**Hand-over note: twelve-channel pipette for plate work**

I visited a diagnostics laboratory that fills 96-well plates by hand all day. They need a hand-held, thumb-operated pipette that takes up and dispenses a whole row of twelve wells at once, 10 to 200 µL.

- **Accuracy:** ISO 8655 limits for multichannel pipettes. Recalibration must not mean opening the instrument.
- **Setting:** steps of 0.5 µL or finer, at most 25 turns over the range, readable as figures. It must not shift during work.
- **Thumb:** at most 15 N to dispense. A further push, felt as at least 8 N more, clears the last drop at no more than 35 N. Users ram the button with 40 N.
- **Tips:** standard 200 µL tips at 9 mm pitch. The fitting is 4.75 mm at its end and widens 0.07 mm per mm over 10 mm. Tips sit 7 mm up it and have a 6.4 mm collar. Tip heights in a rack vary by up to 0.8 mm, yet every tip must seal. The thumb drops a full row with at most 30 N; part rows must come off too.
- **Handling:** left or right hand, with the row facing any way. At most 260 g and 280 mm long at the highest setting. The head must not overhang a plate, 127.8 mm long.
- **Cleaning:** steamed whole at 121 °C for 20 minutes; wiped with 70% ethanol. Service staff must be able to take the head off to regrease it.

We expect 10,000 a year. It is a premium instrument: accuracy and life come before the last saving. The maker moulds small plastic parts and turns small metal ones. Assembly is by hand, so parts must interchange without sorting or fitting.

The designer's answer:

**Turning 200 µL into a thumb stroke**

1. **Bore 4 mm, stroke 16 mm.** A 4 mm piston sweeps 12.57 µL per mm, so 16 mm gives 201 µL and 0.8 mm gives 10 µL. A 3 mm bore needs 28 mm, or 31 mm with the last-drop push, which is too far for a thumb. A 5 mm bore needs only 10 mm, but then 0.02 mm of lost motion costs 0.39 µL instead of 0.25 µL.

2. **A screw sets the top of the stroke.** A hollow M5 × 0.8 screw carries the upper stop. One turn is 10 µL, so the range takes 19 turns. The dial runs 5 µL past each end. The plunger rod passes through the screw, which keeps it to 2.5 mm. Pinned over the 90 mm from button to collar, it buckles at about π² × 196,000 × 1.9 / 90² = 450 N, far above 40 N. It is age-hardened 17-4PH.

3. **A sprung lower stop marks the end of dispensing.** Its spring has a rate of 2.1 N/mm and is preloaded by 4.7 mm, so the thumb feels a 9.9 N step. It then yields 3 mm to clear the tips.

**Keeping twelve pistons level**

4. **One pushbar on one central rod.** Two guide posts near the ends would need bores about 100 mm apart in a moulded shell, with play to cover its tolerance. Instead the pushrod is ground at shank and head and runs in the neck with 0.02 mm play at each. At the lowest position these guides span 26.5 mm, so an end piston leaves level by at most 0.02 / 26.5 × 49.5 = 0.037 mm, or 0.47 µL. If the lean reverses during a stroke, the error can nearly double.

5. **The rear shell holds both the neck and the cylinders.** No sideways play of the swivel lies between pistons and bores.

6. **Spring clips hold the piston heads down.** Each finger presses with about 1 N against an estimated seal drag of 0.3 N, so no stroke is lost on reversal.

**Sealing and dropping tips**

7. **Each cone yields by itself.** With rigid cones, a tip standing 0.8 mm high would have to be stretched by 0.8 × 0.07 = 0.056 mm before its neighbour sealed. Here each cylinder sits under a 2.3 N/mm spring preloaded to 5.5 N and can rise 2 mm. The middle tips meet the stripper bar after 1 mm.

8. **The bar strips tips in pairs.** Its rings step up 0.2 mm per pair from the middle outwards. A pair is estimated to need 35 to 40 N. Six pairs at once would need over 200 N at the bar and about 100 N at the thumb, even with the lever's 2:1. The bar travels 4 mm.

**Reading, locking and recalibrating**

9. **Geared figure wheels.** A scale on the knob cannot count 19 turns, and electronics would have to survive steam. The gears multiply by 30/8 × 16/12 = 5, so the lowest wheel turns once per 2 µL and shows steps of 0.2 µL.

10. **A toothed lock.** The knob drops into 50 teeth, 0.2 µL apart. Lifting it 2 mm against 3.6 to 4.7 N frees it. Friction alone could creep.

11. **A sunk calibration switch** lifts one gear off its clutch and holds the counter. The knob then changes the stroke without changing the reading.

**Joining head and hand**

12. **A long journal in a screwed coupling.** The neck turns in 20 mm of bearing with 0.04 mm play, and a squeezed O-ring keeps the angle. The coupling tightens on the chassis, which reaches through the handle's floor, so the PP handle carries little of the clamping load. Pressing on tips squeezes the O-ring further, by at most 0.5 mm, until the shell's hub meets the nut. Undoing one nut frees the head.

**Materials that survive the steriliser**

- Chassis, ejector frame and pushbar: PPS-GF40, stiff when hot.
- Shells and ejector spine: PP-GF30. Handle, button, lever, ejector collar and stripper bar: PP. Grip: TPE. Cover and lens: PC. All in steam-resistant grades.
- Cylinders, knob, sleeve, wheels and clutch gear: PVDF. Pinions, idler, clutch and switch: PEEK. Pistons: PEI. Seals: EPDM.
- Adjustment screw, upper stop, spring plug and neck: nickel-plated brass. Lower stop, coupling and nut: stainless 303. Pushrod and axles: stainless 304.

**Making 10,000 a year**

- *Plastic parts:* injection moulded. Slides form hooks and windows, and the chassis threads need unscrewing cores. Long cores need draft. The grip is a second shot over the handle.
- *Cylinders:* moulded with stock in the bore, then reamed parallel, so any piston fits any bore.
- *Wheels:* parted and gated off the printed drum.
- *Seals:* compression moulded, with the parting kept off the lip's edge.
- *Rods and axles:* cold headed, with rolled threads and knurls. The pushrod is then ground.
- *Screw, stops, plug, neck, coupling and nut:* turned from bar.
- *Clips:* stamped and formed from 0.1 mm strip.
- *Springs:* 19, coiled and passivated.
- *Bought:* five 1.8 × 8 thread-forming screws, a 2 × 16 pin, an M3 × 5 insert and an 8.5 × 1.5 O-ring.
- *Beyond the maker's moulding and turning:* seals, rods, axles, clips and springs. Suppliers have still to be found.

**Order of assembly**

1. Tilt sleeve and lock spring into the chassis. Add the screw from above and its stop from below, then rod, lower stop, springs and plug.
2. Stack wheels, pinions, gears and clutch; push in the axles.
3. Pin on the lever, snap in the knob, press on the button, and add the ejector frame and its spring.
4. Lower this into the handle and screw in the coupling. Lay in the switch and snap on the cover.
5. Put nut and O-ring on the neck and melt the neck into the rear shell. Add pushbar, spring and pushrod.
6. Set in the twelve channels, push on the clips and screw on the front shell.
7. Fit spine, bar, collar spring and collar. Hold the ejector down and tighten the nut with a pin spanner.
8. Leak-test and calibrate.

**Check against the brief**

- Range 10 to 200 µL: met, 0.8 to 16 mm of stroke.
- ISO 8655: to be tested. The pushbar's lean matters most at 10 µL.
- Recalibration unopened: met, in 0.2 µL steps.
- Setting: met, 0.2 µL steps, 19 turns, figures, toothed lock.
- Dispensing at most 15 N: estimated 12.5 N (springs 9.2 N, twelve seals at just under 0.3 N each 3.3 N); to be tested.
- Last drop: the step is 9.9 N by spring rate and the end about 29 N; to be tested.
- 40 N on the button: the rod does not buckle, by decision 2; collar, stops and plug to be tested.
- Tip fitting and 9 mm pitch: met, drawn 4.75 mm at the end, widening 0.07 mm per mm over 10 mm.
- 0.8 mm uneven rack: 1 mm of yield at the middle pair, the worst place; sealing to be tested. The price is a push of 12 × 7.8 = 94 N for a full row.
- Ejection at most 30 N: estimated 22 N if the pairs let go one by one; to be tested. Two pairs at once would need about 40 N, and a 0.2 mm step is only 0.014 mm of tip bore, so the steps must be worked out against the scatter of real tips. A part row at one end tilts the bar and loads the spine's hooks unevenly; that load is to be calculated, and part rows tried.
- Either hand, any direction: met, the head turns all round.
- Mass: met, 229 g, though that is a lot for a day's work.
- Length: met, 254 mm with the dial at its upper end.
- Head within the plate: met, under 124 mm.
- Steam and ethanol: materials chosen for both; to be tested. The PC cover and lens are the first suspects after many cycles.
- Head off for service: met, one nut.
- Interchangeable parts: to be tested. Reamed bores and the ground pushrod are meant to give it, but a play of 0.02 mm leaves little tolerance: limits for the rod and the neck's bores have yet to be set.
- Life: not shown. The laboratory must say how many strokes and steam cycles it expects; seals, bores and the chassis's M5 thread then need a wear test.
- Cost: not costed. The counter and the many springs take assembly time.

design.py (build123d, millimetres) builds the pieces and their assembly, and ends with product, the parts list, where each made piece names the folder of its shop programs. Its other words: bodies: what moves as one, the first standing still; joins: how the copies of a body hold; joints: a tree, each at 0 in the pose drawn; stops: copies that meet at the end of a range; couples: gears, screws, belts and cables; followers: pushed along until they touch; springs: their two ends; order: each copy with the way it comes from, and how far; show: about six seconds of the product at work; stands: false if it is held, hung or bolted down; pushed: stays until it is moved on; limbs: a latch, tab or flap that bends as part of its piece; yearly: how many are made in a year; spec: the ratings, loads, sizes and flows of such a product; turn: leaves its place by turning. Part 1 of 2:

FILE: design.py
"""Twelve-channel air-displacement pipette, 10 to 200 microlitres, set to 40."""
from functools import cache
from math import acos, cos, degrees, pi, radians, sin, tan

from build123d import *


DRAFT = 0.6
SLOPE = tan(radians(DRAFT))
UP = (Align.CENTER, Align.CENTER, Align.MIN)
CUT, KEEP = Mode.SUBTRACT, Mode.INTERSECT

# Metering: a turn of the M5 screw sweeps 10 microlitres
CHANNELS, PITCH = 12, 9  # pitch 9 of a 96-well plate
CHANNEL_X = [(k - (CHANNELS - 1) / 2) * PITCH for k in range(CHANNELS)]
BORE, SCREW_D, LEAD = 4, 5, 0.8
STROKE_SET, STROKE_RATED, BLOW_OUT = 3.2, 16, 3
STROKE_MIN, STROKE_MAX = 0.4, 16.4  # the dial runs 5 microlitres past each end of the range
DROP = STROKE_SET + BLOW_OUT
RETRACT, LIFT, EJECT, LEVER_SWING, SWITCH_TRAVEL, DECLUTCH = 2, 2, 4, 16.3, 2, 1.8

# Channels; heights from the cones' ends
CONE_D, CONE_TAPER, CONE_L = 4.75, 0.07, 10  # tip cone 200
BORE_Z, FLOOR_Z, FLANGE_T, GUIDE_Z, CYLINDER_L = 13, 14, 1.2, 33, 39
COMB_T, COMB_W, COMB_L = 1.2, 2.6, 2.6
FLANGE_Z = FLOOR_Z + COMB_T
PISTON_L, PISTON_HEAD, BEAD_D, BEAD_L, GROOVE_D = 32.5, 1.3, 2.4, 1.1, 1.8
SEAL_L, SEAL_FLOOR, LIP_D = 3.6, 1.3, BORE + 0.25
LANDING_Z = 46.5  # ribs that stop the pushbar while the head is off
PUSHBAR_Z = LANDING_Z + 1 + DROP
PUSHBAR_L, PUSHBAR_H, SEAT_T, ROOF_Z, ROOF_T = 106, 11, 1.5, 3.6, 1.6
PUSHBAR_FRONT, WEB_Y, PUSHBAR_BACK = -4.6, 3.9, 5.5
PISTON_Z = PUSHBAR_Z + SEAT_T - PISTON_L
CLIP_T, CLIP_L, CLIP_R, CLIP_ANGLE, CLIP_BACK, CLIP_ROOT = 0.1, 32, 0.75, 184, 3, 0.8
CLIP_Z = PUSHBAR_Z + ROOF_Z + (ROOF_T - CLIP_BACK * sin(radians(CLIP_ANGLE))) / 2  # its jaws are centred on the flange
FINGERS, FINGER_W, FINGER_L, FINGER_ANGLE = 4, 1.5, 3.4, 16

# Head
HEAD_T, SHELL_WALL = 17, 1.6
HEAD_ROWS = [(24.3, 113), (55, 120), (94, 123.5)]  # height, width
HEAD_TOP, HEAD_CORNER, HEAD_BEVEL = 93, 87.5, 3.2
FOOT_Z, FOOT_L, FOOT_T = 12.4, 110.2, 13.6
NOTCH_Z, NOTCH_W = 87.5, 23.6
SCREWS = [(-58.3, 84.3), (-16, 87), (16, 87), (58.3, 84.3), (0, 43.5)]  # the last lies under the spine
SCREW_SEAT = 4.2
PEGS = [(-5 * PITCH, 42.5), (5 * PITCH, 42.5)]
NECK_Z, NECK_L, NECK_D, NECK_SEATS = 79, 46, 10, [(8.5, 4), (9, 14)]  # seats: diameter, up to
NECK_BORE, GUIDE_D, GUIDE_L, HUB_D, HUB_TOP = 7, 4.5, 3, 13, 100.5
PUSHROD_D, PUSHROD_L, PUSHROD_HEAD, PUSHROD_HEAD_D = GUIDE_D - 0.02, 44.5, 2.5, NECK_BORE - 0.02  # both are ground, and keep the pushbar level
STUD_D, STUD_L, STUD_NECK_D, STUD_NECK_L, SOCKET_AF, SOCKET_FLOOR = 3, 5, 2.3, 1, 3, 1  # M3

# Ejector
BAR_Z, BAR_TOP, BAR_L, BAR_T, BAR_R, BAR_WALL = 10.3, 24, 113.6, 17, 7, 1.4
STRIPPER_Z, TERRACE, STRIPPER_D, STRIPPER_BORE = 8, 0.2, 7.8, 6.1  # bears on the collar of a tip 200
SPINE_W, SPINE_T, SPINE_R, BLEND_Z = 22.6, 27, 5, 103.5
FORK_Z, HOOK_W = NOTCH_Z + EJECT, 4.4
SPINE_BACK_R, LEDGE_Z, LEDGE_R, RIB_X, RIB_T, CATCH_Y, CATCH_Z = 8, 105.3, 10.6, 4, 2, 10.8, 16
TONGUE_Y, TONGUE_W = 11.9, 5
COLLAR_Z, COLLAR_H, COLLAR_D, COLLAR_WALL, TAB_W, TAB_H = 110, 4.5, 25.5, 1.8, 6, 4

# Handle; heights from its foot
HANDLE_Z = COLLAR_Z + COLLAR_H
HANDLE_ROWS = [  # back (x, z), front (x, z), half width; the rows fan out into the hook
    ((-14.6, 0), (14.2, 0), 13.2), ((-15.4, 9), (16.3, 9), 13.4), ((-14.7, 20), (19, 20), 13.4), ((-15, 32), (21.3, 32), 13.5),
    ((-15.4, 45), (22.4, 45), 13.6), ((-15.4, 58), (22.8, 58), 13.7), ((-14.8, 70), (22.9, 70), 13.7), ((-14.1, 80), (23, 82), 13.7),
    ((-14.2, 86), (22.8, 93), 13.7), ((-15.2, 90), (18, 104), 13.6), ((-16.8, 92.7), (7, 110), 13.3), ((-19, 94.6), (-7, 110), 12),
    ((-22, 95.8), (-18.5, 106.8), 10.5), ((-26, 96.3), (-27, 103.6), 9.3), ((-30, 95.6), (-33, 99.2), 8.3),
    ((-33, 93), (-36.3, 94.3), 7), ((-34.3, 90.3), (-37, 90.8), 5), ((-35.2, 89.2), (-36.4, 89.3), 2.5)]
FULLNESS = 2.2
ROOM_ROWS = [  # height, back, front, half width
    (3, 10.1, 12.4, 10.1), (20, 10.3, 16.5, 10.3), (32, 10.45, 18.75, 10.45), (45, 10.6, 19.7, 10.6), (86, 11.05, 20.7, 11.05),
    (93, 13, 20.9, 11.2), (97.5, 16, 21, 11.3), (102, 18.8, 21.1, 11.4), (114, 19, 21.3, 11.6)]
RIM = [(-20, 107.4), (-10.5, 101.9), (-3.5, 96.2), (1, 92.8)]
RIM_END = (24, 87.3)
GRIP_TOP = [(-2.4, 81), (-4.4, 88.5), (-11.5, 96.3), (-22.5, 101.8), (-33, 99.8), (-40, 96)]
GRIP_FOOT = [(-17, 5.8), (-8.5, 7.3), (-4.2, 9.8), (-3, 15)]
COVER_EDGE = [(24, 75.4), (18.5, 74.5), (16.4, 70), (15.2, 50), (16.2, 31), (18, 27), (22, 26)]
COVER_T = 1.6
WINDOW_Z, WINDOW_H, WINDOW_W, BRIDGE, BRIDGE_SLOT = 50.5, 42, 11, 1.3, 1
COVER_STUD = Vector(COVER_EDGE[3][0], -4, 33)  # takes the gate
COVER_HOOKS, COVER_HOOK_W = [(1, 20.2, 21.5), (-1, 18.1, 19.25)], 4  # end of the window, x of the catch and of the hook's root
LENS_X, LENS_Z, LENS_H, LENS_W = 19.5, 47, 22, 7
SLOT_Z, NUB_W, NUB_H = 64, 3, 2
GILL_PITCH, GILL_SLANT, GILL_FULLNESS = 2.7, 12, (2.15, 2.05)
HANDLE_FLOOR, PAD_R = ROOM_ROWS[0][0], 10.2
PIVOT = Vector(-11.5, 0, 101)
LEVER_ROWS = [  # from the pivot: x, underside, top, half width
    (-6.6, 4.6, 5.4, 1.5), (-5.6, 2.8, 5.9, 3.8), (-3, 0.8, 6.4, 6.6), (1, -1.5, 6.4, 8.8), (6, -4, 4.2, 10.2), (11, -5.5, 1.3, 10.7),
    (15, -6, 0.8, 10.7), (20, -5, 1.4, 10.7), (25, -2.4, 2, 10.3), (30, -1, 2.6, 9), (33.5, -0.6, 2.7, 6.6), (35.5, -0.5, 2, 3.8), (36.2, 0, 1, 1.5)]
SKIRT_EDGE = [(-8, 3), (-1.5, -2.6), (3, -2.6), (12.7, -9.8), (17.5, -9.9), (34, -14.2)]
CAM_AT, CAM_R, CAM_W, CAM_Y, LEVER_ROOF = (15.1, -6), 6, 5, 10.5, 3.3
ARM_TOP = PIVOT.Z + CAM_AT[1] - CAM_R
YOKE_Z, YOKE_T, LEG_W, ARM_X, ARM_ROOT_X = 23.2, 2, 6, (-2, 4.2), (-2, 3)

# Coupling and swivel; depths under the handle's foot
COUPLING_D, UNION_D, COUPLING_PITCH, RUN_OUT = 11, 13, 0.75, 2  # M11 x 0.75 and M13 x 0.75
COUPLING_STUD, COUPLING_FLANGE, UNION_START, UNION_END, COUPLING_NOSE = 10.5, 1, 4, 8, 9.5
SWIVEL_BORE, THRUST_D, THRUST_T = 8.5, 12, 1.5
JOURNAL_D = SWIVEL_BORE - 0.04
RING_CORD, RING_GAP, GLAND_D = 1.5, 1.25, 12.2  # the O-ring presses the neck's collar onto the nut's lip
THRUST_DEPTH = COUPLING_NOSE + RING_GAP + THRUST_T
THRUST_Z = HANDLE_Z - THRUST_DEPTH - NECK_Z
UNION_OUTSIDE, UNION_SKIRT, UNION_BORE, UNION_LIP = 15, 13.1, NECK_D + 0.2, 1.25
SPANNER_D, SPANNER_L, SPANNER_DEPTH, SPANNER_HOLES = 1.5, 1.2, 2.6, 6

# Chassis and plunger; heights from the handle's foot
BARREL_D, KEY_W = 13.6, 3.5
PLUG_TOP, PLUG_T, PLUG_BORE, PLUG_HOLE, PLUG_HOLE_X = 14.5, 3, 2.7, 1.2, 2.8
STOP_Z, STOP_D, STOP_T, STOP_BORE, PILOT_D = 30.5, 8.3, 1.2, 3.8, 6
PILOT_L = STOP_Z - STOP_T - PLUG_TOP - BLOW_OUT
ROD_D, ROD_COLLAR_D, ROD_COLLAR_T, ROD_GRIP, ROD_TIP_D, ROD_TIP_L = 2.5, 4.7, 1.5, 7, 2.2, 7.5
NOSE_D, NOSE_L, UPPER_STOP_D, SCREW_BORE, SCREW_RELIEF, HEX_AF, HEX_L = 4, 3, 6.2, 2.6, 2.8, 5.5, 20.5
UPPER_STOP_BORE, RELIEF_W = NOSE_D - 0.04, 1.85
SCREW_Z = STOP_Z + STROKE_SET + ROD_COLLAR_T
NUT_Z, NUT_TOP = STOP_Z + STROKE_MAX + ROD_COLLAR_T + NOSE_L, 57.5
SHANK_L = NUT_TOP - (STOP_Z + STROKE_MIN + ROD_COLLAR_T)
CUP_TOP, WAIST_R, DRIVE_Z, DRIVE_T = 62, 4.8, 62.8, 3
SLEEVE_H, SLEEVE_R, SLEEVE_FLANGE, SPIGOT_D, SPIGOT_L = 14.2, 8.2, 1.5, 9, 5
BARB_Z, BARB_W, BARB_H, SLIT_L = 2, 2.4, 2, 10.5
BEARING_Z, BEARING_T, BEARING_D, CAGE_R, CAGE_X = 82.5, 2.5, 12, 8.4, -2.4
KNOB_Z = NUT_TOP + SLEEVE_H
LOCK_TEETH, LOCK_R, LOCK_DEPTH, LOCK_H = 50, 6.9, 0.45, 1.7  # a tooth is 0.2 microlitres
PIVOT_D, PIVOT_L, POST_EYE, LEVER_EYE = 2, 16, 2.05, 2.15  # the handle's walls shut the pin in
KNOB_H, KNOB_D, KNOB_T, KNOB_STEM, LOBES = 43.1, 21, 3.8, 14.3, 10
BUTTON_Z, BUTTON_D, BUTTON_T, STEM_L, ROD_SEAT = 123.2, 19.2, 3.3, 21.8, 1.2
ROD_Z = PUSHBAR_Z + PUSHBAR_H + PUSHROD_L + SOCKET_FLOOR - HANDLE_Z
ROD_L, ROD_COLLAR_Z = BUTTON_Z + ROD_SEAT - ROD_Z, STOP_Z + STROKE_SET - ROD_Z

# Counter: geared up 5 to 1, so that a turn of its axle is 2 microlitres
MODULE, DRIVE_TEETH, IDLER_TEETH, CLUTCH_TEETH, WHEEL_TEETH, PINION_TEETH, SHIFT = 0.5, 30, 16, 12, 20, 8, 0.4
COUNTER = Vector(12.5, 0)
DRIVE_CENTRES, CARRY_CENTRES = MODULE * (DRIVE_TEETH + PINION_TEETH) / 2, MODULE * (WHEEL_TEETH + PINION_TEETH) / 2
DRIVE_ANGLE = degrees(acos((COUNTER.X ** 2 + DRIVE_CENTRES ** 2 - CARRY_CENTRES ** 2) / (2 * COUNTER.X * DRIVE_CENTRES)))
PINIONS = Vector(DRIVE_CENTRES, 0).rotate(Axis.Z, DRIVE_ANGLE)
PINION_ANGLE = (PINIONS - COUNTER).get_angle(COUNTER)
READING = [0, 0, 4, 0]  # tenths first; that wheel bears 0, 2, 4, 6, 8 twice
WHEEL_Z, WHEEL_H, DRUM_D, DRUM_Z, DISC_Z, CARRY_Z = 35.5, 6, 11.6, 1, 4, 4.9
WHEEL_GATE, CLUTCH_GATE = Vector(0, 3.3, 0.6), Vector(1.9, 0, 0.5)  # floors of the pockets that sink the gates
SHELF_Z, SHELF_T = WHEEL_Z + len(READING) * WHEEL_H + 0.25, 1.8
CLUTCH_Z, GEAR_Z, GEAR_H, GEAR_SKIRT = SHELF_Z + SHELF_T + 0.05, 64.4, 5.5, (8, 1.8)
DOGS, DOG_R, DOG_DEPTH, DOG_Z, DOG_GRIP = 10, 3.2, 0.8, 1.6, 1  # a dog is 0.2 microlitres
IDLER_H, IDLER_T = GEAR_Z + GEAR_H - CLUTCH_Z, 1.7
SWITCH_X, SWITCH_T, SWITCH_Z, SWITCH_TOP, FORK_Y = 18, 1.4, 58.6, 68, 3.85
DETENT_AT, DETENT_R, DETENT_T = (5.2, 53), 0.7, 1
FORK_TOP = GEAR_Z + DECLUTCH - SWITCH_TRAVEL
AXLE_Z, AXLE_CHAMFER = WHEEL_Z - SHELF_T, 0.25
AXLE_STEPS = [(2, 8), (2.5, 28.3), (3, 40.8), (4.8, 41.8)]  # diameter, up to
PINION_STEPS = [(1, CLUTCH_Z - AXLE_Z), (1.3, CLUTCH_Z + IDLER_H + 0.1 - AXLE_Z), (2, CLUTCH_Z + IDLER_H + 0.7 - AXLE_Z)]
AXLE_HOLES = [(at + (0, 0, z), d) for at, z, d in (
    (COUNTER, AXLE_Z, AXLE_STEPS[0][0] + 0.1), (PINIONS, AXLE_Z, PINION_STEPS[0][0] + 0.05),
    (COUNTER, SHELF_Z, AXLE_STEPS[1][0] + 0.1), (PINIONS, SHELF_Z, PINION_STEPS[0][0] - 0.01))]

SPRINGS = {  # wire, outside, active coils, free length, fitted length
    "Shaft spring": (0.8, 8.1, 4, 17.8, GUIDE_Z - COMB_T - FLANGE_Z - FLANGE_T),
    "Pushbar spring": (0.6, 6.7, 25, 66, PUSHBAR_Z + PUSHBAR_H + PUSHROD_L - NECK_Z - GUIDE_L),
    "Return spring": (0.25, 3.4, 36, 42, STOP_Z + STROKE_SET - PLUG_TOP),
    "Blow-out spring": (0.9, 8.2, 7, 19.5, STOP_Z - STOP_T - PLUG_TOP),
    "Lock spring": (0.9, 14.6, 4, 17, BEARING_Z - KNOB_Z),
    "Clutch spring": (0.3, 4.2, 3, 6.3, AXLE_Z + AXLE_STEPS[2][1] - GEAR_Z - GEAR_H),
    "Ejector spring": (1, 16, 6, 26, YOKE_Z - HANDLE_FLOOR),
    "Collar spring": (1, 17.4, 6, 32, HANDLE_Z - COLLAR_WALL - NOTCH_Z)}


def turned(*points, mode=Mode.ADD):
    """Revolves an outline of (radius, height) about z."""
    with BuildSketch(Plane.XZ) as outline:
        Polygon(*points, align=None)
    return revolve(outline.sketch, Axis.Z, mode=mode)


def across(*points, width=60, plane=Plane.XZ, mode=Mode.ADD):
    """Extrudes an outline to both sides of its plane."""
    with BuildSketch(plane) as outline:
        Polygon(*points, align=None)
    return extrude(outline.sketch, width / 2, both=True, mode=mode)


def oval(plane, back, front, half, fullness=(2, 2.5)):
    """An egg-shaped section about the plane's origin; fullness 2 is an ellipse."""
    points = []
    for k in range(24):
        c, s = cos(k * pi / 12), sin(k * pi / 12)
        reach, n = (front, fullness[1]) if c < 0 else (back, fullness[0])
        r = (abs(c) ** n + abs(s) ** n) ** (-1 / n)
        points.append(plane.from_local_coords((-reach * r * c, -half * r * s)))
    return Face(Wire(Edge.make_spline(points, periodic=True, parameters=list(range(25)))))


def flowing(rows, fullness, inset=0):
    """A smooth body through sections that each span two points of the side outline."""
    sections = []
    for (x0, z0), (x1, z1), half in rows:
        span = Vector(x1 - x0, 0, z1 - z0)
        plane = Plane(Vector(x0, 0, z0) + span / 2, span, span.cross(Vector(0, 1, 0)))
        reach = span.length / 2 - inset
        sections.append(oval(plane, reach, reach, half - inset, (fullness, fullness)).outer_wire())
    return Solid.make_loft(sections)


def gear(teeth, addendum=1.0, keep=None, shift=0, gap_at=0, thin=0.07):
    """A 20 degree involute outline with a gap at that angle; thin: backlash; keep: the teeth that are there."""
    pitch = MODULE * teeth / 2
    base, root, tip = pitch * cos(radians(20)), pitch + (shift - 1.25) * MODULE, pitch + (shift + addendum) * MODULE
    involute = lambda r: tan(acos(base / r)) - acos(base / r)
    half = lambda r: ((pi / 2 + 2 * shift * tan(radians(20))) * MODULE - thin) / (2 * pitch) + involute(pitch) - involute(max(r, base))
    start = max(base, root)
    flank = [(r * cos(half(r)), r * sin(half(r))) for r in (root - 0.2, start, (start + tip) / 2, tip)]
    other = [(x, -y) for x, y in flank]
    with BuildSketch() as tooth:
        with BuildLine():
            Polyline(flank[1], flank[0], other[0], other[1])
            ThreePointArc(*other[1:])
            Line(other[3], flank[3])
            ThreePointArc(*flank[:0:-1])
        make_face()
    with BuildSketch() as outline:
        Circle(root)
        add([tooth.sketch.rotate(Axis.Z, gap_at + (k + 0.5) * 360 / teeth) for k in keep or range(teeth)])
    return outline.sketch


def serration(teeth, tip, depth, land):
    """Straight-flanked teeth with a gap on +x; land: the share of a pitch that is flat at tip and root."""
    tooth = [(tip - depth, -land), (tip - depth, land), (tip, 1 - land), (tip, 1 + land)]
    with BuildSketch() as star:
        Polygon(*[Vector(r, 0).rotate(Axis.Z, (2 * k + at) * 180 / teeth) for k in range(teeth) for r, at in tooth], align=None)
    return star.sketch


def lock_teeth(z, grow=0):
    return Pos(Z=z) * serration(LOCK_TEETH, LOCK_R + grow, LOCK_DEPTH, 0.1)


def dogs(z, grow=0):
    return Pos(Z=z) * serration(DOGS, DOG_R + grow, DOG_DEPTH, 0.3)


# ---------------------------------------------------------------- handle
@cache
def handle_form():
    with BuildPart() as p:
        add(flowing(HANDLE_ROWS, FULLNESS))
        turned((PAD_R, -1), (PAD_R, 0), (13, 0.15), (17, 2), (17, -1), mode=CUT)
    return p.part


@cache
def handle_room(grow=0):
    return Solid.make_loft([oval(Plane.XY.offset(z - grow / 2), back + grow, front + grow, half + grow).outer_wire() for z, back, front, half in ROOM_ROWS], ruled=True)


@cache
def over_rim():
    with BuildPart() as p:
        with BuildSketch(Plane.XZ):
            with BuildLine():
                Spline(*RIM)
                Polyline(RIM[-1], RIM_END, (RIM_END[0] + 3, 140), (RIM[0][0] - 2, 140), RIM[0])
            make_face()
        extrude(amount=16, both=True)
    return p.part


@cache
def grip_zone():
    with BuildSketch(Plane.XZ) as outline:
        with BuildLine():
            Spline(*GRIP_FOOT, tangents=[(1, 0.12), (0, 1)])
            Line(GRIP_FOOT[-1], GRIP_TOP[0])
            Spline(*GRIP_TOP, tangents=[(0, 1), (-1, -0.6)])
            Polyline(GRIP_TOP[-1], (GRIP_TOP[-1][0], GRIP_FOOT[0][1]), GRIP_FOOT[0])
        make_face()
    middle = outline.sketch.face()
    drafted = middle.scale(1.006, about=middle.center())
    with BuildPart() as p:
        loft([Pos(Y=-16) * drafted, middle, Pos(Y=16) * drafted], ruled=True)
        add(handle_room(1.3), mode=CUT)
    return p.part


@cache
def cover_outline(play=0):
    with BuildPart() as p:
        with BuildSketch(Plane.XZ.shift_origin((-play, 0, 0))):
            with BuildLine():
                Spline(*COVER_EDGE[:3], tangents=[(-1, -0.05), (-0.12, -1)])
                ThreePointArc(*COVER_EDGE[2:5])
                Spline(*COVER_EDGE[4:], tangents=[(0.11, -1), (1, -0.1)])
                Polyline(COVER_EDGE[-1], (45, COVER_EDGE[-1][1] - 2), (45, COVER_EDGE[0][1] + 2), COVER_EDGE[0])
            make_face()
        extrude(amount=30, both=True)
    return p.part


@cache
def under_cover(depth=COVER_T):
    return flowing(HANDLE_ROWS[:9], FULLNESS, depth)


def gill(x, z, reach, half, side, height):
    """A slanted saw-tooth groove round the handle's front (side 1) or back, which fades out on the flanks."""
    with BuildPart() as p:
        with BuildSketch(Plane((x, 0, z)).rotated((0, -GILL_SLANT, 0))):
            with Locations((side * 13, 0)):
                Rectangle(24, 36)
            add(oval(Plane.XY, reach, reach, half, GILL_FULLNESS), mode=CUT)
        extrude(amount=height, dir=(-side * 0.22, 0, 1))
    return p.part


def foot_keys(play=0):
    """The handle's floor has four keys. The chassis reaches through between them, so that the coupling tightens on it alone."""
    with BuildSketch() as s:
        with PolarLocations(BARREL_D / 2, 4, 45):
            Rectangle(4, KEY_W - 2 * play)
    return s.sketch


@cache
def window():
    with BuildPart() as p:
        with BuildSketch(Plane.YZ.offset(15)):
            with Locations((0, WINDOW_Z)):
                RectangleRounded(WINDOW_W, WINDOW_H, 0.5)
                with GridLocations(0, WINDOW_H + 2 * BRIDGE + BRIDGE_SLOT, 1, 2):  # leave two bridges that yield to the cover's hooks
                    SlotOverall(WINDOW_W, BRIDGE_SLOT)
        extrude(amount=30, taper=-DRAFT)
        with BuildSketch(Plane.YZ.offset(15)):  # notches for the switch's detents
            with Locations((0, DETENT_AT[1] + SWITCH_TRAVEL / 2)):
                with GridLocations(2 * DETENT_AT[0], SWITCH_TRAVEL, 2, 2):
                    Circle(DETENT_R)
        extrude(amount=15, taper=-DRAFT)
    return p.part


@cache
def handle_body():
    with BuildPart() as p:
        add(handle_form())
        add([over_rim(), grip_zone(), cover_outline(0.1) - under_cover()], mode=CUT)
        add([gill(4.3, 72.6 + k * GILL_PITCH, 19.1, 13.85, 1, 2.3) for k in range(3)], mode=CUT)
        add([gill(-0.15, 4.2 + k * 1.5, 15.1 + 0.2 * k, 13.45, -1, 1.3) for k in range(3)], mode=CUT)
    return p.part


@cache
def handle_hollow():
    with BuildPart() as p:
        add(handle_room())
        with BuildSketch():  # ways for the ejector frame's legs, the chassis and the coupling
            Circle(9.95)
            Circle(8.1, mode=CUT)
            Rectangle(LEG_W + 0.5, 30, mode=KEEP)
            Circle(BARREL_D / 2 + 0.1)
            add(foot_keys(0.1), mode=CUT)
            Circle(COUPLING_D / 2 + 0.15)
        extrude(amount=HANDLE_FLOOR + 1)
    return p.part


def make_handle():
    with BuildPart() as p:
        add(handle_body())
        add(handle_hollow(), mode=CUT)
        add(window(), mode=CUT)
    return p.part


def make_grip():
    with BuildPart() as p:
        add(handle_form())
        add(grip_zone(), mode=KEEP)
    return p.part


def lens_seat():
    with BuildPart() as p:
        with BuildSketch(Plane.YZ.offset(LENS_X)):
            with Locations((0, LENS_Z)):
                RectangleRounded(LENS_W, LENS_H, 1.2)
        extrude(amount=4, taper=8)
    return p.part


def switch_slot():
    with BuildPart() as p:
        with BuildSketch(Plane.YZ.offset(LENS_X)):
            with Locations((0, SLOT_Z)):
                RectangleRounded(NUB_W + 0.8, NUB_H + SWITCH_TRAVEL + 0.05, 0.4)
        extrude(amount=4, taper=DRAFT)
    return p.part


def make_counter_cover():
    with BuildPart() as p:
        add(handle_form())
        add(cover_outline(), mode=KEEP)
        add([under_cover(), lens_seat(), switch_slot()], mode=CUT)
        for way, inner, outer in COVER_HOOKS:  # snap hooks behind the window's ends
            z = WINDOW_Z + way * (WINDOW_H / 2 - 0.05)
            across((inner, z), (outer, z), (outer, z + 7 * way), (inner, z + 7 * way), width=COVER_HOOK_W, mode=CUT)
            hook = [(outer + 0.6, 2), (outer, 2), (outer, 0), (inner, 0), (inner, 0.55), (inner - 0.4, 0.55), (inner - 1.8, -0.3), (inner - 1.8, -1.2), (outer + 0.6, -1.25)]
            across(*[(x, z + way * h) for x, h in hook], width=COVER_HOOK_W)
        with BuildSketch(Plane.YZ.offset(SWITCH_X + SWITCH_T + 0.15)):  # ribs keep the switch on the chassis
            with Locations((-4.8, SHELF_Z + 1), (4.8, SHELF_Z + 1)):
                Rectangle(0.9, 17)
        extrude(amount=1.2, taper=-DRAFT)
        with BuildSketch(Plane(COVER_STUD, z_dir=(1, 0, 0))):
            Circle(0.7)
        extrude(amount=5, taper=-1)
    return p.part


def make_counter_lens():
    with BuildPart() as p:
        add(handle_form())
        add(lens_seat(), mode=KEEP)
    return p.part


@cache
def lever_room(grow=0):
    with BuildPart() as p:
        loft([oval(Plane((-PIVOT.X, 0, z)), 14.9 + draft, 18.9 + draft, 8.45 + draft) for z, draft in ((-17, grow + 0.1), (5, grow - 0.15))])
        across((-8, LEVER_ROOF), (1, LEVER_ROOF), (11, -1.8), (20, -1.2), (34, 0.3), (34, 9), (-8, 9), mode=CUT)
    return p.part


@cache
def knob_way():
    with BuildPart() as p:
        with BuildSketch(Plane((-PIVOT.X + 0.2, 0, -4))):
            SlotOverall(KNOB_STEM + 3.9, KNOB_STEM + 0.9)
        extrude(amount=30, taper=-DRAFT)
    return p.part


def make_ejector_lever():
    with BuildPart() as p:
        loft([oval(Plane((-PIVOT.X, 0, z)), 16.3, 20.3, 9.9) for z in (-16, 5)])
        with BuildSketch(Plane.XZ):  # the skirt
            Polygon(*SKIRT_EDGE, (34, 1), (25, -0.2), (20, -1.8), (11, -2.2), (1, 2.4), (-8, 4), align=None)
        extrude(amount=15, both=True, mode=KEEP)
        with BuildSketch(Plane.XZ):  # cams that bear on the frame's arms
            with Locations(CAM_AT):
                Circle(CAM_R)
                with Locations((0, -CAM_R)):
                    Rectangle(CAM_W, CAM_W, mode=KEEP)
        extrude(amount=CAM_Y, both=True)
        add(flowing([((x, low), (x, high), half) for x, low, high, half in LEVER_ROWS], 3.2))
        add(lever_room(), mode=CUT)
        add(knob_way(), mode=CUT)
        Cylinder(LEVER_EYE / 2, 30, rotation=(90, 0, 0), mode=CUT)
    return p.part


def make_ejector_frame():
    top = YOKE_Z + YOKE_T
    with BuildPart() as p:
        turned((8.4, 0), (9.7, 0), (9.7, YOKE_Z - 8), (9.9, YOKE_Z), (10.7, ARM_TOP), (9, ARM_TOP), (8.3, top), (BARREL_D / 2 + 0.25, top), (BARREL_D / 2 + 0.25, YOKE_Z), (8.15, YOKE_Z))
        for side, root, edge in zip((-1, 1), ARM_ROOT_X, ARM_X):
            across((side * LEG_W / 2, 0), (side * LEG_W / 2, YOKE_Z), (side * 12, YOKE_Z), (side * 12, 0), mode=CUT)
            across((root, top), (edge, ARM_TOP), (side * 12, ARM_TOP), (side * 12, top), mode=CUT)
    return p.part


@cache
def chassis_bore():
    """From below: coupling thread, spring chamber, way of the collar, fixed thread, the sleeve's cup, the knob's bearing."""
    r = COUPLING_D / 2
    with BuildPart() as p:
        turned((0, -15), (r + 0.25, -15), (r + 0.05, HANDLE_FLOOR - 0.5), (r, HANDLE_FLOOR - 0.3), (r, PLUG_TOP), (4.5, PLUG_TOP), (4.33, STOP_Z), (3.5, STOP_Z), (3.28, NUT_Z),
               (SCREW_D / 2, NUT_Z), (SCREW_D / 2, NUT_TOP), (WAIST_R + 0.05, NUT_TOP), (WAIST_R + 0.09, CUP_TOP),
               (BEARING_D / 2, BEARING_Z), (BEARING_D / 2, 120), (0, 120))
    return p.part


def make_chassis():
    top, barrel, yoke, front = BEARING_Z + BEARING_T, BARREL_D / 2, YOKE_Z + YOKE_T, SWITCH_X - 0.1
    shelves = [(AXLE_Z, [(0, -4.5), (COUNTER.X + 3, -2.5), (COUNTER.X + 3, 2.5), (PINIONS.X + 1.3, 6.9), (0, 7.05)]),
               (SHELF_Z, [(CAGE_X, -7.5), (front, -7.3), (front, 7.3), (CAGE_X, 7.5)])]
    with BuildPart() as p:
        turned((0, SHELF_Z), (10.1, SHELF_Z + 0.5), (10.1, BEARING_Z - 2), (10.9, BEARING_Z), (10.9, top), (0, top), (0, BEARING_Z),
               (CAGE_R, BEARING_Z), (CAGE_R, CUP_TOP), (0, CUP_TOP))
        split(bisect_by=Plane.YZ.offset(CAGE_X), keep=Keep.BOTTOM)  # the cage is open to the front
        with Locations((-CAGE_R, 0, KNOB_Z + LIFT)):  # this ledge ends the knob's lift
            Box(1.9, 8, BEARING_Z - KNOB_Z - LIFT, align=UP)
        with BuildSketch(Plane.XY.offset(BEARING_Z)):
            Circle(CAGE_R)
            Polygon((0, -CAGE_R), (0, CAGE_R), (CAGE_X, CAGE_R + 0.05), (CAGE_X, -CAGE_R - 0.05), align=None)
        extrude(amount=BEARING_T)
        with BuildSketch(Plane.XY.offset(top)):  # toothed ring of the volume lock
            Circle(CAGE_R - 0.2)
            add(lock_teeth(0, 0.08), mode=CUT)
        extrude(amount=LOCK_H)
        turned((0, 0), (barrel, 0), (barrel, yoke), (7.8, yoke), (7.8, yoke + 1.5), (6.2, yoke + 2), (6.2, STOP_Z + 1.5),
               (5.1, STOP_Z + 2.5), (5.1, NUT_TOP - 2.5), (6.2, NUT_TOP - 1), (6.2, CUP_TOP), (0, CUP_TOP))
        with Locations((CAGE_X / 2, 0, SHELF_Z)):
            Box(-CAGE_X, 12.5, CUP_TOP - SHELF_Z, align=UP)
        extrude(foot_keys(), HANDLE_FLOOR, mode=CUT)
        for z, outline in shelves:  # the counter's; the upper one steadies the chassis against the handle's front
            x = outline[0][0]
            with BuildPart():
                with BuildSketch(Plane((x, 0, z + SHELF_T / 2), (0, 1, 0), (1, 0, 0))):
                    Rectangle(20, SHELF_T + 2 * (COUNTER.X - 3 - x) * SLOPE)
                extrude(amount=25, taper=DRAFT)
                across(*outline, width=200, plane=Plane.XY, mode=KEEP)
                add(handle_room(-0.1), mode=KEEP)
        with BuildPart():  # post of the ejector lever, with a heel under its skirt
            foot = top - PIVOT.Z
            across((1.1, foot), (4, foot), (3.85, -4), (1.8, 1.5), (0, 2.5), (-1.8, 1.8), (-2.4, -1.85), (-4.7, 0.13), (-4.8, -2),
                   (-3.2, -4.3), (1.1, -8), plane=Plane.XZ.shift_origin(PIVOT))
            across((-3, top), (3, top), (2, top + 20), (-2, top + 20), plane=Plane.YZ, mode=KEEP)
        add(chassis_bore(), mode=CUT)
        for at, d in AXLE_HOLES:
            with Locations(at + (0, 0, SHELF_T / 2)):
                Cylinder(d / 2, 2 * SHELF_T, mode=CUT)
        with Locations(PIVOT):
            Cylinder(POST_EYE / 2, 30, rotation=(90, 0, 0), mode=CUT)
    return p.part


def make_plunger_button():
    with BuildPart() as p:
        with BuildSketch(Plane.XZ) as s:
            with BuildLine():
                Polyline((0, BUTTON_T), (0, ROD_SEAT), (ROD_TIP_D / 2 - 0.04, ROD_SEAT), (ROD_TIP_D / 2 - 0.04, ROD_SEAT - ROD_GRIP), (2, -ROD_GRIP), (2.2, -STEM_L), (3.6, -STEM_L), (3.9, -9))
                ThreePointArc((3.9, -9), (4.2, -4.5), (4.8, 0))
                Polyline((4.8, 0), (BUTTON_D / 2, 0), (BUTTON_D / 2 - 0.05, BUTTON_T - 0.7))
                TangentArc((0, BUTTON_T), (BUTTON_D / 2 - 0.05, BUTTON_T - 0.7), tangent=(1, 0))
            make_face()
            fillet(s.vertices().sort_by(Axis.X)[-2:], 0.6)
        revolve(axis=Axis.Z)
    return p.part


def make_volume_knob():
    teeth, head, shank = BEARING_Z + BEARING_T + 0.2 - KNOB_Z, KNOB_H - KNOB_T, BEARING_D / 2 - 0.1
    shoulder = teeth + LOCK_H + 0.3
    with BuildPart() as p:
        with BuildSketch(Plane.XY.offset(head)):
            Circle(KNOB_D / 2)
        extrude(amount=KNOB_T)
        fillet(p.edges().filter_by(GeomType.CIRCLE), 0.8)
        with BuildSketch(Plane.XY.offset(head)):
            with PolarLocations(KNOB_D / 2 + 8.45, LOBES, 18):
                Circle(9)
        extrude(amount=KNOB_T, mode=CUT)
        turned((0, 0), (shank - 0.6, 0), (shank - 0.3, 0.6), (shank - 0.05, SLIT_L), (shank, shoulder), (LOCK_R + 0.02, shoulder),
               (KNOB_STEM / 2, head - 0.6), (KNOB_STEM / 2 + 0.6, head), (0, head))
        loft([lock_teeth(teeth, -LOCK_DEPTH), lock_teeth(teeth + 0.5), lock_teeth(shoulder)], ruled=True)  # their tapered ends find the gaps
        turned((0, 0), (SPIGOT_D / 2 + 0.12, 0), (SPIGOT_D / 2, SLIT_L), (4.1, SLIT_L), (4.25, shoulder), (4.9, shoulder + 2), (5.2, KNOB_H), (0, KNOB_H), mode=CUT)
        across((-1.06, 0), (1.06, 0), (0.94, SLIT_L), (-0.94, SLIT_L), plane=Plane.YZ, mode=CUT)  # slits for the sleeve's keys
        with Locations((0, 0, BARB_Z - 0.05)):  # windows for its barbs
            Box(BARB_W + 0.6, 20, BARB_H + 0.2, align=UP, mode=CUT)
    return p.part


def make_adjustment_sleeve():
    top, r, drive, flange, barb = SLEEVE_H + SPIGOT_L, SPIGOT_D / 2, DRIVE_Z - NUT_TOP, SLEEVE_H - SLEEVE_FLANGE, SLEEVE_H + BARB_Z
    with BuildPart() as p:
        turned((0, barb), (r + 0.5, barb), (r + 0.5, barb + 0.4), (r - 0.1, barb + BARB_H), (0, barb + BARB_H))
        Box(BARB_W, 20, top, align=UP, mode=KEEP)
        turned((0, 0), (WAIST_R - 0.2, 0), (WAIST_R, 0.2), (WAIST_R, 1.2), (WAIST_R - 0.3, 2), (WAIST_R - 0.3, drive), (WAIST_R, drive),  # relieved, to tilt in under the ledge
               (WAIST_R, flange), (SLEEVE_R, flange), (SLEEVE_R, SLEEVE_H), (r + 0.06, SLEEVE_H), (r, top), (0, top))
        with BuildSketch(Plane.XY.offset(drive)):
            add(gear(DRIVE_TEETH, shift=-SHIFT, gap_at=DRIVE_ANGLE))
        extrude(amount=DRIVE_T)
        across((-5.7, SLEEVE_H), (5.7, SLEEVE_H), (5.6, SLEEVE_H + 3), (-5.6, SLEEVE_H + 3), width=2)
        turned((0, 0), (3.55, 0), (3.38, top - 3), (0, top - 3), mode=CUT)
        with BuildSketch():
            RegularPolygon(HEX_AF / 2 + 0.06, 6, major_radius=False)
        extrude(amount=top, mode=CUT)
    return p.part


def make_adjustment_screw():
    with BuildPart() as p:
        with BuildSketch(Plane.XY.offset(SHANK_L)):
            RegularPolygon(HEX_AF / 2, 6, major_radius=False)
        extrude(amount=HEX_L)
        r, nose = SCREW_D / 2, NOSE_D / 2
        turned((0, 0), (nose - 0.2, 0), (nose, 0.4), (nose, NOSE_L), (r, NOSE_L), (r, SHANK_L - RELIEF_W), (nose, SHANK_L - RELIEF_W), (nose, SHANK_L), (0, SHANK_L))
        Hole(SCREW_BORE / 2)  # guides the rod at the upper end only
        Cylinder(SCREW_RELIEF / 2, (SHANK_L + HEX_L) / 2, align=UP, mode=CUT)
    return p.part


def make_upper_stop():
    with BuildPart() as p:
        Cylinder(UPPER_STOP_D / 2, NOSE_L, align=UP)
        Hole(UPPER_STOP_BORE / 2)
    return p.part


def make_lower_stop():
    with BuildPart() as p:
        turned((0, 0), (STOP_D / 2, 0), (STOP_D / 2, -STOP_T), (PILOT_D / 2, -STOP_T), (PILOT_D / 2, -STOP_T - PILOT_L), (0, -STOP_T - PILOT_L))
        Hole(STOP_BORE / 2)
    return p.part


def make_spring_plug():
    with BuildPart() as p:
        Cylinder(COUPLING_D / 2, PLUG_T, align=UP)
        Hole(PLUG_BORE / 2)
        with PolarLocations(PLUG_HOLE_X, 2):  # for a pin spanner
            Hole(PLUG_HOLE / 2)
    return p.part


def make_plunger_rod():
    with BuildPart() as p:
        Cylinder(ROD_D / 2, ROD_L - ROD_TIP_L, align=UP)
        Cylinder(ROD_TIP_D / 2, ROD_L, align=UP)  # the knurled tip passes the screw's bore
        fillet(p.edges().sort_by(Axis.Z)[0], 1)
        chamfer(p.edges().sort_by(Axis.Z)[-1], 0.3)
        with Locations((0, 0, ROD_COLLAR_Z)):
            Cylinder(ROD_COLLAR_D / 2, ROD_COLLAR_T, align=UP)
    return p.part


# ---------------------------------------------------------------- counter
def make_digit_wheel(bore=AXLE_STEPS[1][0] + 0.1, carries=1):
    """Twenty teeth below the drum take the carry; above it a locking disc and pairs of teeth pass it on."""
    disc = MODULE * (WHEEL_TEETH / 2 + 0.6)
    with BuildPart() as p:
        with BuildSketch(Plane.XY.offset(DRUM_Z)):
            add(gear(WHEEL_TEETH, 0.8))
        extrude(amount=0.1 - DRUM_Z)
        with BuildSketch(Plane.XY.offset(DRUM_Z)):
            Circle(DRUM_D / 2)
        extrude(amount=DISC_Z - DRUM_Z)
        with BuildSketch(Plane.XY.offset(DISC_Z)):
            Circle(disc)
            with PolarLocations(0, carries):
                Polygon((3, 0), (4, -0.65), (6, -0.95), (6, 0.95), (4, 0.65), align=None, mode=CUT)
        extrude(amount=CARRY_Z - DISC_Z)
        with BuildSketch(Plane.XY.offset(DISC_Z)):
            add(gear(WHEEL_TEETH, 0.8, keep=[k * WHEEL_TEETH // carries + side for k in range(carries) for side in (-1, 0)], thin=0.2))
            Circle(disc, mode=KEEP)
        extrude(amount=WHEEL_H - DISC_Z - 0.15)
        Cylinder(2.4, WHEEL_H, align=UP)
        turned((2.45, 1.8), (3.4, 1.8), (3.5, WHEEL_H), (2.3, WHEEL_H), mode=CUT)
        with BuildSketch(Plane.XY.offset(DRUM_Z)):
            with PolarLocations(DRUM_D / 2, 10, -18 - PINION_ANGLE):
                Rectangle(0.3, 0.3, rotation=45)
        extrude(amount=0.4, mode=CUT)
        with BuildSketch(Plane(WHEEL_GATE)):
            Circle(0.7)
        extrude(amount=-1, mode=CUT)
        Hole(bore / 2)
    return p.part


def make_tenths_wheel():
    return make_digit_wheel(AXLE_STEPS[0][0] - 0.03, 2)


def make_carry_pinion():
    """Every second tooth is long, and rides on the locking disc."""
    with BuildPart() as p:
        extrude(gear(PINION_TEETH, keep=(1, 3, 5, 7)), CARRY_Z - DISC_Z + 0.15)
        with BuildSketch(Plane.XY.offset(CARRY_Z - DISC_Z + 0.15)):
            add(gear(PINION_TEETH))
        extrude(amount=WHEEL_H + DRUM_Z - CARRY_Z - 0.35)
        Hole((PINION_STEPS[0][0] + 0.08) / 2)
    return p.part


def make_idler_gear():
    with BuildPart() as p:
        extrude(gear(PINION_TEETH, 0.8, shift=SHIFT, gap_at=DRIVE_ANGLE + 180 / PINION_TEETH), IDLER_H - IDLER_T)
        with BuildSketch(Plane.XY.offset(IDLER_H)):
            add(gear(IDLER_TEETH, 0.9, gap_at=PINION_ANGLE + 180 / IDLER_TEETH))
        extrude(amount=-IDLER_T)
        Hole((PINION_STEPS[1][0] + 0.1) / 2)
    return p.part


def make_counter_clutch():
    top = GEAR_Z + DOG_GRIP - CLUTCH_Z
    with BuildPart() as p:
        Cylinder(DOG_R - DOG_DEPTH - 0.05, DOG_Z, align=UP)
        loft([dogs(DOG_Z), dogs(top - 0.3), dogs(top, -0.3)], ruled=True)
        with BuildSketch(Plane(CLUTCH_GATE)):
            Rectangle(2, 1.2)
        extrude(amount=-1, mode=CUT)
        Hole((AXLE_STEPS[2][0] - 0.03) / 2)
    return p.part


def make_clutch_gear():
    with BuildPart() as p:
        extrude(gear(CLUTCH_TEETH, 0.9, gap_at=PINION_ANGLE), GEAR_H)
        Cylinder(GEAR_SKIRT[0] / 2, GEAR_SKIRT[1], align=UP)
        extrude(dogs(0, 0.12), DOG_GRIP, mode=CUT)
        Hole((AXLE_STEPS[2][0] + 0.12) / 2)
    return p.part


def make_calibration_switch():
    """Raised, its fork lifts the clutch gear off the dogs and its pawl holds the counter. All behind the nub is."""
    edge = WINDOW_W / 2 - 0.1
    with BuildPart() as p:
        with BuildSketch(Plane.YZ.offset(SWITCH_X)):  # plate, with a detent arm at each side
            Polygon((0, SWITCH_Z), (edge - DETENT_T, SWITCH_Z), (edge - DETENT_T, DETENT_AT[1]), (edge, DETENT_AT[1]), (edge, SWITCH_TOP), (0, SWITCH_TOP), align=None)
            with Locations(DETENT_AT):
                Circle(DETENT_R)
            mirror(about=Plane.YZ)
        extrude(amount=SWITCH_T)
        with BuildSketch(Plane.YZ.offset(SWITCH_X)):  # fork
            with Locations((FORK_Y, FORK_TOP - 1), (-FORK_Y, FORK_TOP - 1)):
                Rectangle(1, 2)
        extrude(amount=COUNTER.X - 0.8 - SWITCH_X, taper=0.5)
        with Locations(Plane.YZ.offset(COUNTER.X + DOG_R - DOG_DEPTH + 0.2) * Pos(0, CLUTCH_Z + 0.7)):  # pawl
            Cone(0.25, 0.65, 0.7, align=UP)
            with Locations((0, 0, 0.7)):
                Cone(0.65, 0.7, 2.5, align=UP)
        with Locations((SWITCH_X + SWITCH_T + 1.3, 0, SLOT_Z - SWITCH_TRAVEL / 2)):
            Box(2.6, NUB_W, NUB_H)
    return p.part


def make_counter_axle(steps=AXLE_STEPS):
    with BuildPart() as p:
        for (d, top), (_, low) in zip(steps, [(0, 0), *steps]):
            with Locations((0, 0, low)):
                Cylinder(d / 2, top - low, align=UP)
        chamfer(p.edges().sort_by(Axis.Z)[0], AXLE_CHAMFER)
    return p.part


def make_pinion_axle():
    return make_counter_axle(PINION_STEPS)


# ---------------------------------------------------------------- head
def behind(y):
    """A sketch plane of (x, z) at that y; it extrudes toward the front."""
    return Plane.XZ.offset(-y)


@cache
def head_form(inset=0):
    """The rear half of the head, or of the room in it."""
    with BuildPart() as p:
        for z, width in HEAD_ROWS:
            with BuildSketch(Plane.XY.offset(z + inset)):
                SlotOverall(width - 2 * inset, HEAD_T - 2 * inset)
        loft()
        with BuildSketch(Plane.XY.offset(FOOT_Z - 1)):
            SlotOverall(FOOT_L - 1.6 * inset, FOOT_T - 1.6 * inset)
        extrude(amount=HEAD_ROWS[0][0] - FOOT_Z + 1 + inset)
        for y, bevel in ((0, 0), (HEAD_T / 2 + 0.5, HEAD_BEVEL)):
            with BuildSketch(behind(y)):
                low, corner = FOOT_Z + inset + y * SLOPE, HEAD_CORNER - inset - bevel / 2
                with BuildLine():
                    Polyline((-63, corner), (-63, low), (63, low), (63, corner))
                    ThreePointArc((63, corner), (0, HEAD_TOP - inset - bevel), (-63, corner))
                make_face()
        loft(mode=KEEP)
        with BuildSketch(Plane.XZ):  # the spine sinks into this notch
            with Locations((0, NOTCH_Z + 5)):
                Rectangle(NOTCH_W + 2 * inset, 10 + 2 * inset)
        extrude(amount=-10, taper=-DRAFT, mode=CUT)
    return p.part


@cache
def shell():
    """What both shells share."""
    stop_z = CYLINDER_L + RETRACT
    with BuildPart() as p:
        with BuildSketch(Plane.XZ):  # shelves that guide and stop the cylinders, landings for the pushbar, bosses
            with Locations((0, GUIDE_Z + 0.6), (0, stop_z + 0.6)):
                Rectangle(130, 1.2)
            with Locations(*[(k * PITCH, (stop_z + 0.6 + LANDING_Z) / 2) for k in (-2, 2)]):
                Rectangle(1.2, LANDING_Z - stop_z - 0.6)
            with Locations(*SCREWS):
                Circle(2.7)
            with Locations(*PEGS):
                Circle(1.7)
        extrude(amount=-HEAD_T / 2, taper=-DRAFT)
        with Locations(*[(k * PITCH, PUSHBAR_BACK + 1.25, stop_z + 0.6) for k in (-5, -3, 3, 5)]):  # rails for the pushbar
            Box(1, 2, 50, align=UP)
        add(head_form(SHELL_WALL / 2), mode=KEEP)
        add(head_form() - head_form(SHELL_WALL))
        for d, z in ((6.1, FOOT_Z), (6.3, GUIDE_Z), (3.4, stop_z)):
            with Locations(*[(x, 0, z - 0.5) for x in CHANNEL_X]):
                Cylinder(d / 2, 2.5, align=UP, mode=CUT)
    return p.part


@cache
def hub_bore():
    (knurl, knurl_top), (seat, seat_top) = [((d - 0.06) / 2, NECK_Z + top) for d, top in NECK_SEATS]
    with BuildPart() as p:
        turned((0, NECK_Z), (knurl, NECK_Z), (knurl, knurl_top - 0.2), (seat, knurl_top - 0.2), (seat, seat_top), (NECK_D / 2 + 0.05, seat_top),
               (NECK_D / 2 + 0.3, seat_top + 25), (0, seat_top + 25))
    return p.part

def make_rear_shell():
    """It carries the neck and the cylinders, so that pistons and bores stay square to each other."""
    hub, between = HUB_D / 2, [x + PITCH / 2 for x in CHANNEL_X[:-1]]
    combs = [(FLANGE_Z, -1), (GUIDE_Z - COMB_T, 1)]
    with BuildPart() as p:
        with BuildSketch(Plane.XZ):  # seats of the cylinders and their springs, and a rib for the hub
            with Locations(*[(0, z + way * 0.75) for z, way in combs]):
                Rectangle(130, 1.5)
            with Locations((0, NECK_Z + 1)):
                Rectangle(3 * HUB_D, 1.2)
        extrude(amount=-HEAD_T / 2, taper=-DRAFT)
        with BuildSketch(behind(1.5)):  # webs tie the seats together
            with Locations(*[(x, (FLOOR_Z + GUIDE_Z) / 2) for x in between]):
                Rectangle(0.9, GUIDE_Z - FLOOR_Z - COMB_T)
        extrude(amount=-HEAD_T / 2, taper=-DRAFT)
        add(head_form(SHELL_WALL / 2), mode=KEEP)
        with Locations(*[(x, 0, FLOOR_Z - 1) for x in CHANNEL_X]):
            Cylinder((PITCH - COMB_W) / 2, GUIDE_Z, align=UP, mode=CUT)
        add(shell())
        with BuildSketch(Plane.XZ):  # the seats reach past the middle, and hold each channel while the head is open
            with Locations(*[(x, z + way * (COMB_T - 0.15) / 2) for x in between for z, way in combs]):
                Rectangle(COMB_W, COMB_T - 0.15)
        extrude(amount=COMB_L, taper=DRAFT)
        with BuildSketch(Plane.XY.offset(NECK_Z)):  # hub for the neck
            Polygon((-hub, 0), (hub, 0), (hub + 0.1, HEAD_T / 2 - 1), (-hub - 0.1, HEAD_T / 2 - 1), align=None)
        extrude(amount=NOTCH_Z - 1 - NECK_Z)
        with Locations((0, 0, NECK_Z)):
            Cylinder(hub, HUB_TOP - NECK_Z, align=UP)
        add(hub_bore(), mode=CUT)
        with BuildSketch(Plane.XZ):
            with Locations(*SCREWS):
                Circle(0.75)
        extrude(amount=-5, mode=CUT)
        with BuildSketch(Plane.XZ):
            with Locations(*PEGS):
                Circle(0.8)
        extrude(amount=2, taper=2)
    return p.part


def make_front_shell():
    with BuildPart() as p:
        add(shell())
        with Locations((0, 0, NECK_Z)):
            Cylinder(HUB_D / 2 + 0.05, HUB_TOP - NECK_Z, align=UP, mode=CUT)
        with BuildSketch(Plane.XZ):
            with Locations(*SCREWS):
                Circle(1.1)
        extrude(amount=-SCREW_SEAT, mode=CUT)
        with BuildSketch(behind(SCREW_SEAT)):
            with Locations(*SCREWS):
                Circle(1.8)
        extrude(amount=-5, taper=-DRAFT, mode=CUT)
        with BuildSketch(Plane.XZ):
            with Locations(*PEGS):
                Circle(0.9)
        extrude(amount=-3, mode=CUT)
    return p.part


def make_cylinder(reamed=True):
    end, flange, r = CONE_D / 2, FLANGE_Z + FLANGE_T, BORE / 2
    bore = [(r, CYLINDER_L - 0.7), (r, BORE_Z), (r - 0.05, BORE_Z - 0.5)] if reamed else [(r - 0.1, CYLINDER_L - 1), (r - 0.35, BORE_Z - 0.5)]
    with BuildPart() as p:
        turned((1, 0), (end, 0), (end + CONE_TAPER * CONE_L / 2, CONE_L), (2.9, FOOT_Z), (2.93, FLANGE_Z), (4.05, FLANGE_Z), (4.05, flange), (3.17, flange),
               (2.92, CYLINDER_L), (r + 0.25, CYLINDER_L), *bore, (1.15, BORE_Z - 1))
        fillet(p.edges().group_by(Axis.Z)[0].sort_by(SortBy.RADIUS)[-1], 0.5)
    return p.part


def make_piston():
    land, bead, groove, top = SEAL_L - SEAL_FLOOR, BEAD_D / 2, GROOVE_D / 2, PISTON_L + PISTON_HEAD
    with BuildPart() as p:
        turned((0, 0), (bead - 0.45, 0), (bead, 0.7), (bead, BEAD_L), (groove, BEAD_L), (groove, land), (1.8, land), (1.8, land + 1), (1.4, land + 1.5),
               (1.4, PISTON_L), (2.5, PISTON_L), (2.5, top - 0.5), (1.5, top), (0, top))
    return p.part


def make_lip_seal():
    """A closed cap over the piston's bead: no air can pass along the piston's parting line."""
    bore, bead, lip = GROOVE_D / 2 - 0.05, BEAD_D / 2, LIP_D / 2
    with BuildPart() as p:
        turned((0, 0.7), (1.5, 0.7), (1.7, 0), (lip - 0.15, 0), (lip, 0.15), (1.95, 0.25), (1.8, 0.9), (1.8, SEAL_L), (bore, SEAL_L),
               (bore, SEAL_FLOOR + BEAD_L), (bead, SEAL_FLOOR + BEAD_L), (bead, SEAL_FLOOR + 0.7), (bead - 0.45, SEAL_FLOOR), (0, SEAL_FLOOR))
    return p.part


def make_pushbar():
    end, roof = PUSHBAR_L / 2, ROOF_Z + ROOF_T
    with BuildPart() as p:
        with BuildSketch(behind(PUSHBAR_BACK)):
            Polygon((-end, 0), (end, 0), (end, roof + 1), (6, PUSHBAR_H), (-6, PUSHBAR_H), (-end, roof + 1), align=None)
        extrude(amount=PUSHBAR_BACK - WEB_Y)
        with BuildSketch(behind(WEB_Y)):  # the pistons' heads lie between two flanges
            Rectangle(PUSHBAR_L, roof, align=(Align.CENTER, Align.MIN))
            with Locations(*[(k * FINGERS * PITCH, (SEAT_T + ROOF_Z) / 2) for k in (-1, 0, 1)]):
                Rectangle(FINGERS * PITCH - 1.4, ROOF_Z - SEAT_T - 2 * WEB_Y * SLOPE, mode=CUT)
        extrude(amount=WEB_Y - PUSHBAR_FRONT, taper=DRAFT)
        with BuildSketch(Plane.XY.offset(roof - 0.3)):
            Circle(3.6)
            Polygon((-3.6, 0), (3.6, 0), (3.7, WEB_Y), (-3.7, WEB_Y), align=None)
        extrude(amount=PUSHBAR_H - roof + 0.3)
        with Locations((0, 0, PUSHBAR_H)):
            Hole((STUD_D + 1) / 2, STUD_L + 1)
        with BuildSketch():
            with Locations(*[(x, 0) for x in CHANNEL_X]):
                Circle(1.55)
                Polygon((-1.55, 0), (-1.75, -5), (1.75, -5), (1.55, 0), align=None)
        extrude(amount=SEAT_T + 0.5, mode=CUT)
    return p.part


def make_piston_clip():
    """A U whose back toes in on the pushbar's flange, with a bow sprung between that flange and each of four piston heads. The origin is the U's centre."""
    r = CLIP_R + CLIP_T / 2
    with BuildPart() as p:
        with BuildSketch(Plane.YZ):
            with BuildLine():
                curl = CenterArc((0, 0), r, 270 - CLIP_ANGLE, CLIP_ANGLE)
                PolarLine(curl @ 0, CLIP_BACK, 180 - CLIP_ANGLE)
                Line((0, -r), (CLIP_ROOT, -r))
                knee = JernArc((CLIP_ROOT, -r), (1, 0), r, -FINGER_ANGLE)
                fall = PolarLine(knee @ 1, FINGER_L, -FINGER_ANGLE)
                belly = JernArc(fall @ 1, fall % 1, r, 2 * FINGER_ANGLE)
                PolarLine(belly @ 1, FINGER_L, FINGER_ANGLE)
            trace(line_width=CLIP_T)
        extrude(amount=CLIP_L / 2, both=True)
        with Locations((0, CLIP_ROOT - 0.4, -r)):
            with GridLocations(PITCH, 0, FINGERS + 1, 1):
                Box(PITCH - FINGER_W, 9, 2.4, align=(Align.CENTER, Align.MIN, Align.CENTER), mode=CUT)
        with Locations((0, 0.6, r)):  # clears the pushbar's boss
            Box(PITCH, 8, 1, align=(Align.CENTER, Align.MIN, Align.CENTER), mode=CUT)
    return p.part


def make_pushrod():
    top = PUSHROD_L + PUSHROD_HEAD
    with BuildPart() as p:
        turned((0, -STUD_L), (STUD_D / 2, -STUD_L), (STUD_D / 2, -STUD_NECK_L), (STUD_NECK_D / 2, -STUD_NECK_L), (STUD_NECK_D / 2, 0),
               (PUSHROD_D / 2, 0), (PUSHROD_D / 2, PUSHROD_L), (PUSHROD_HEAD_D / 2, PUSHROD_L), (PUSHROD_HEAD_D / 2, top), (0, top))
        with BuildSketch(Plane.XY.offset(PUSHROD_L + SOCKET_FLOOR)):  # takes a key, and then the rod's foot
            RegularPolygon(SOCKET_AF / 2, 6, major_radius=False)
        extrude(amount=PUSHROD_HEAD, mode=CUT)
    return p.part
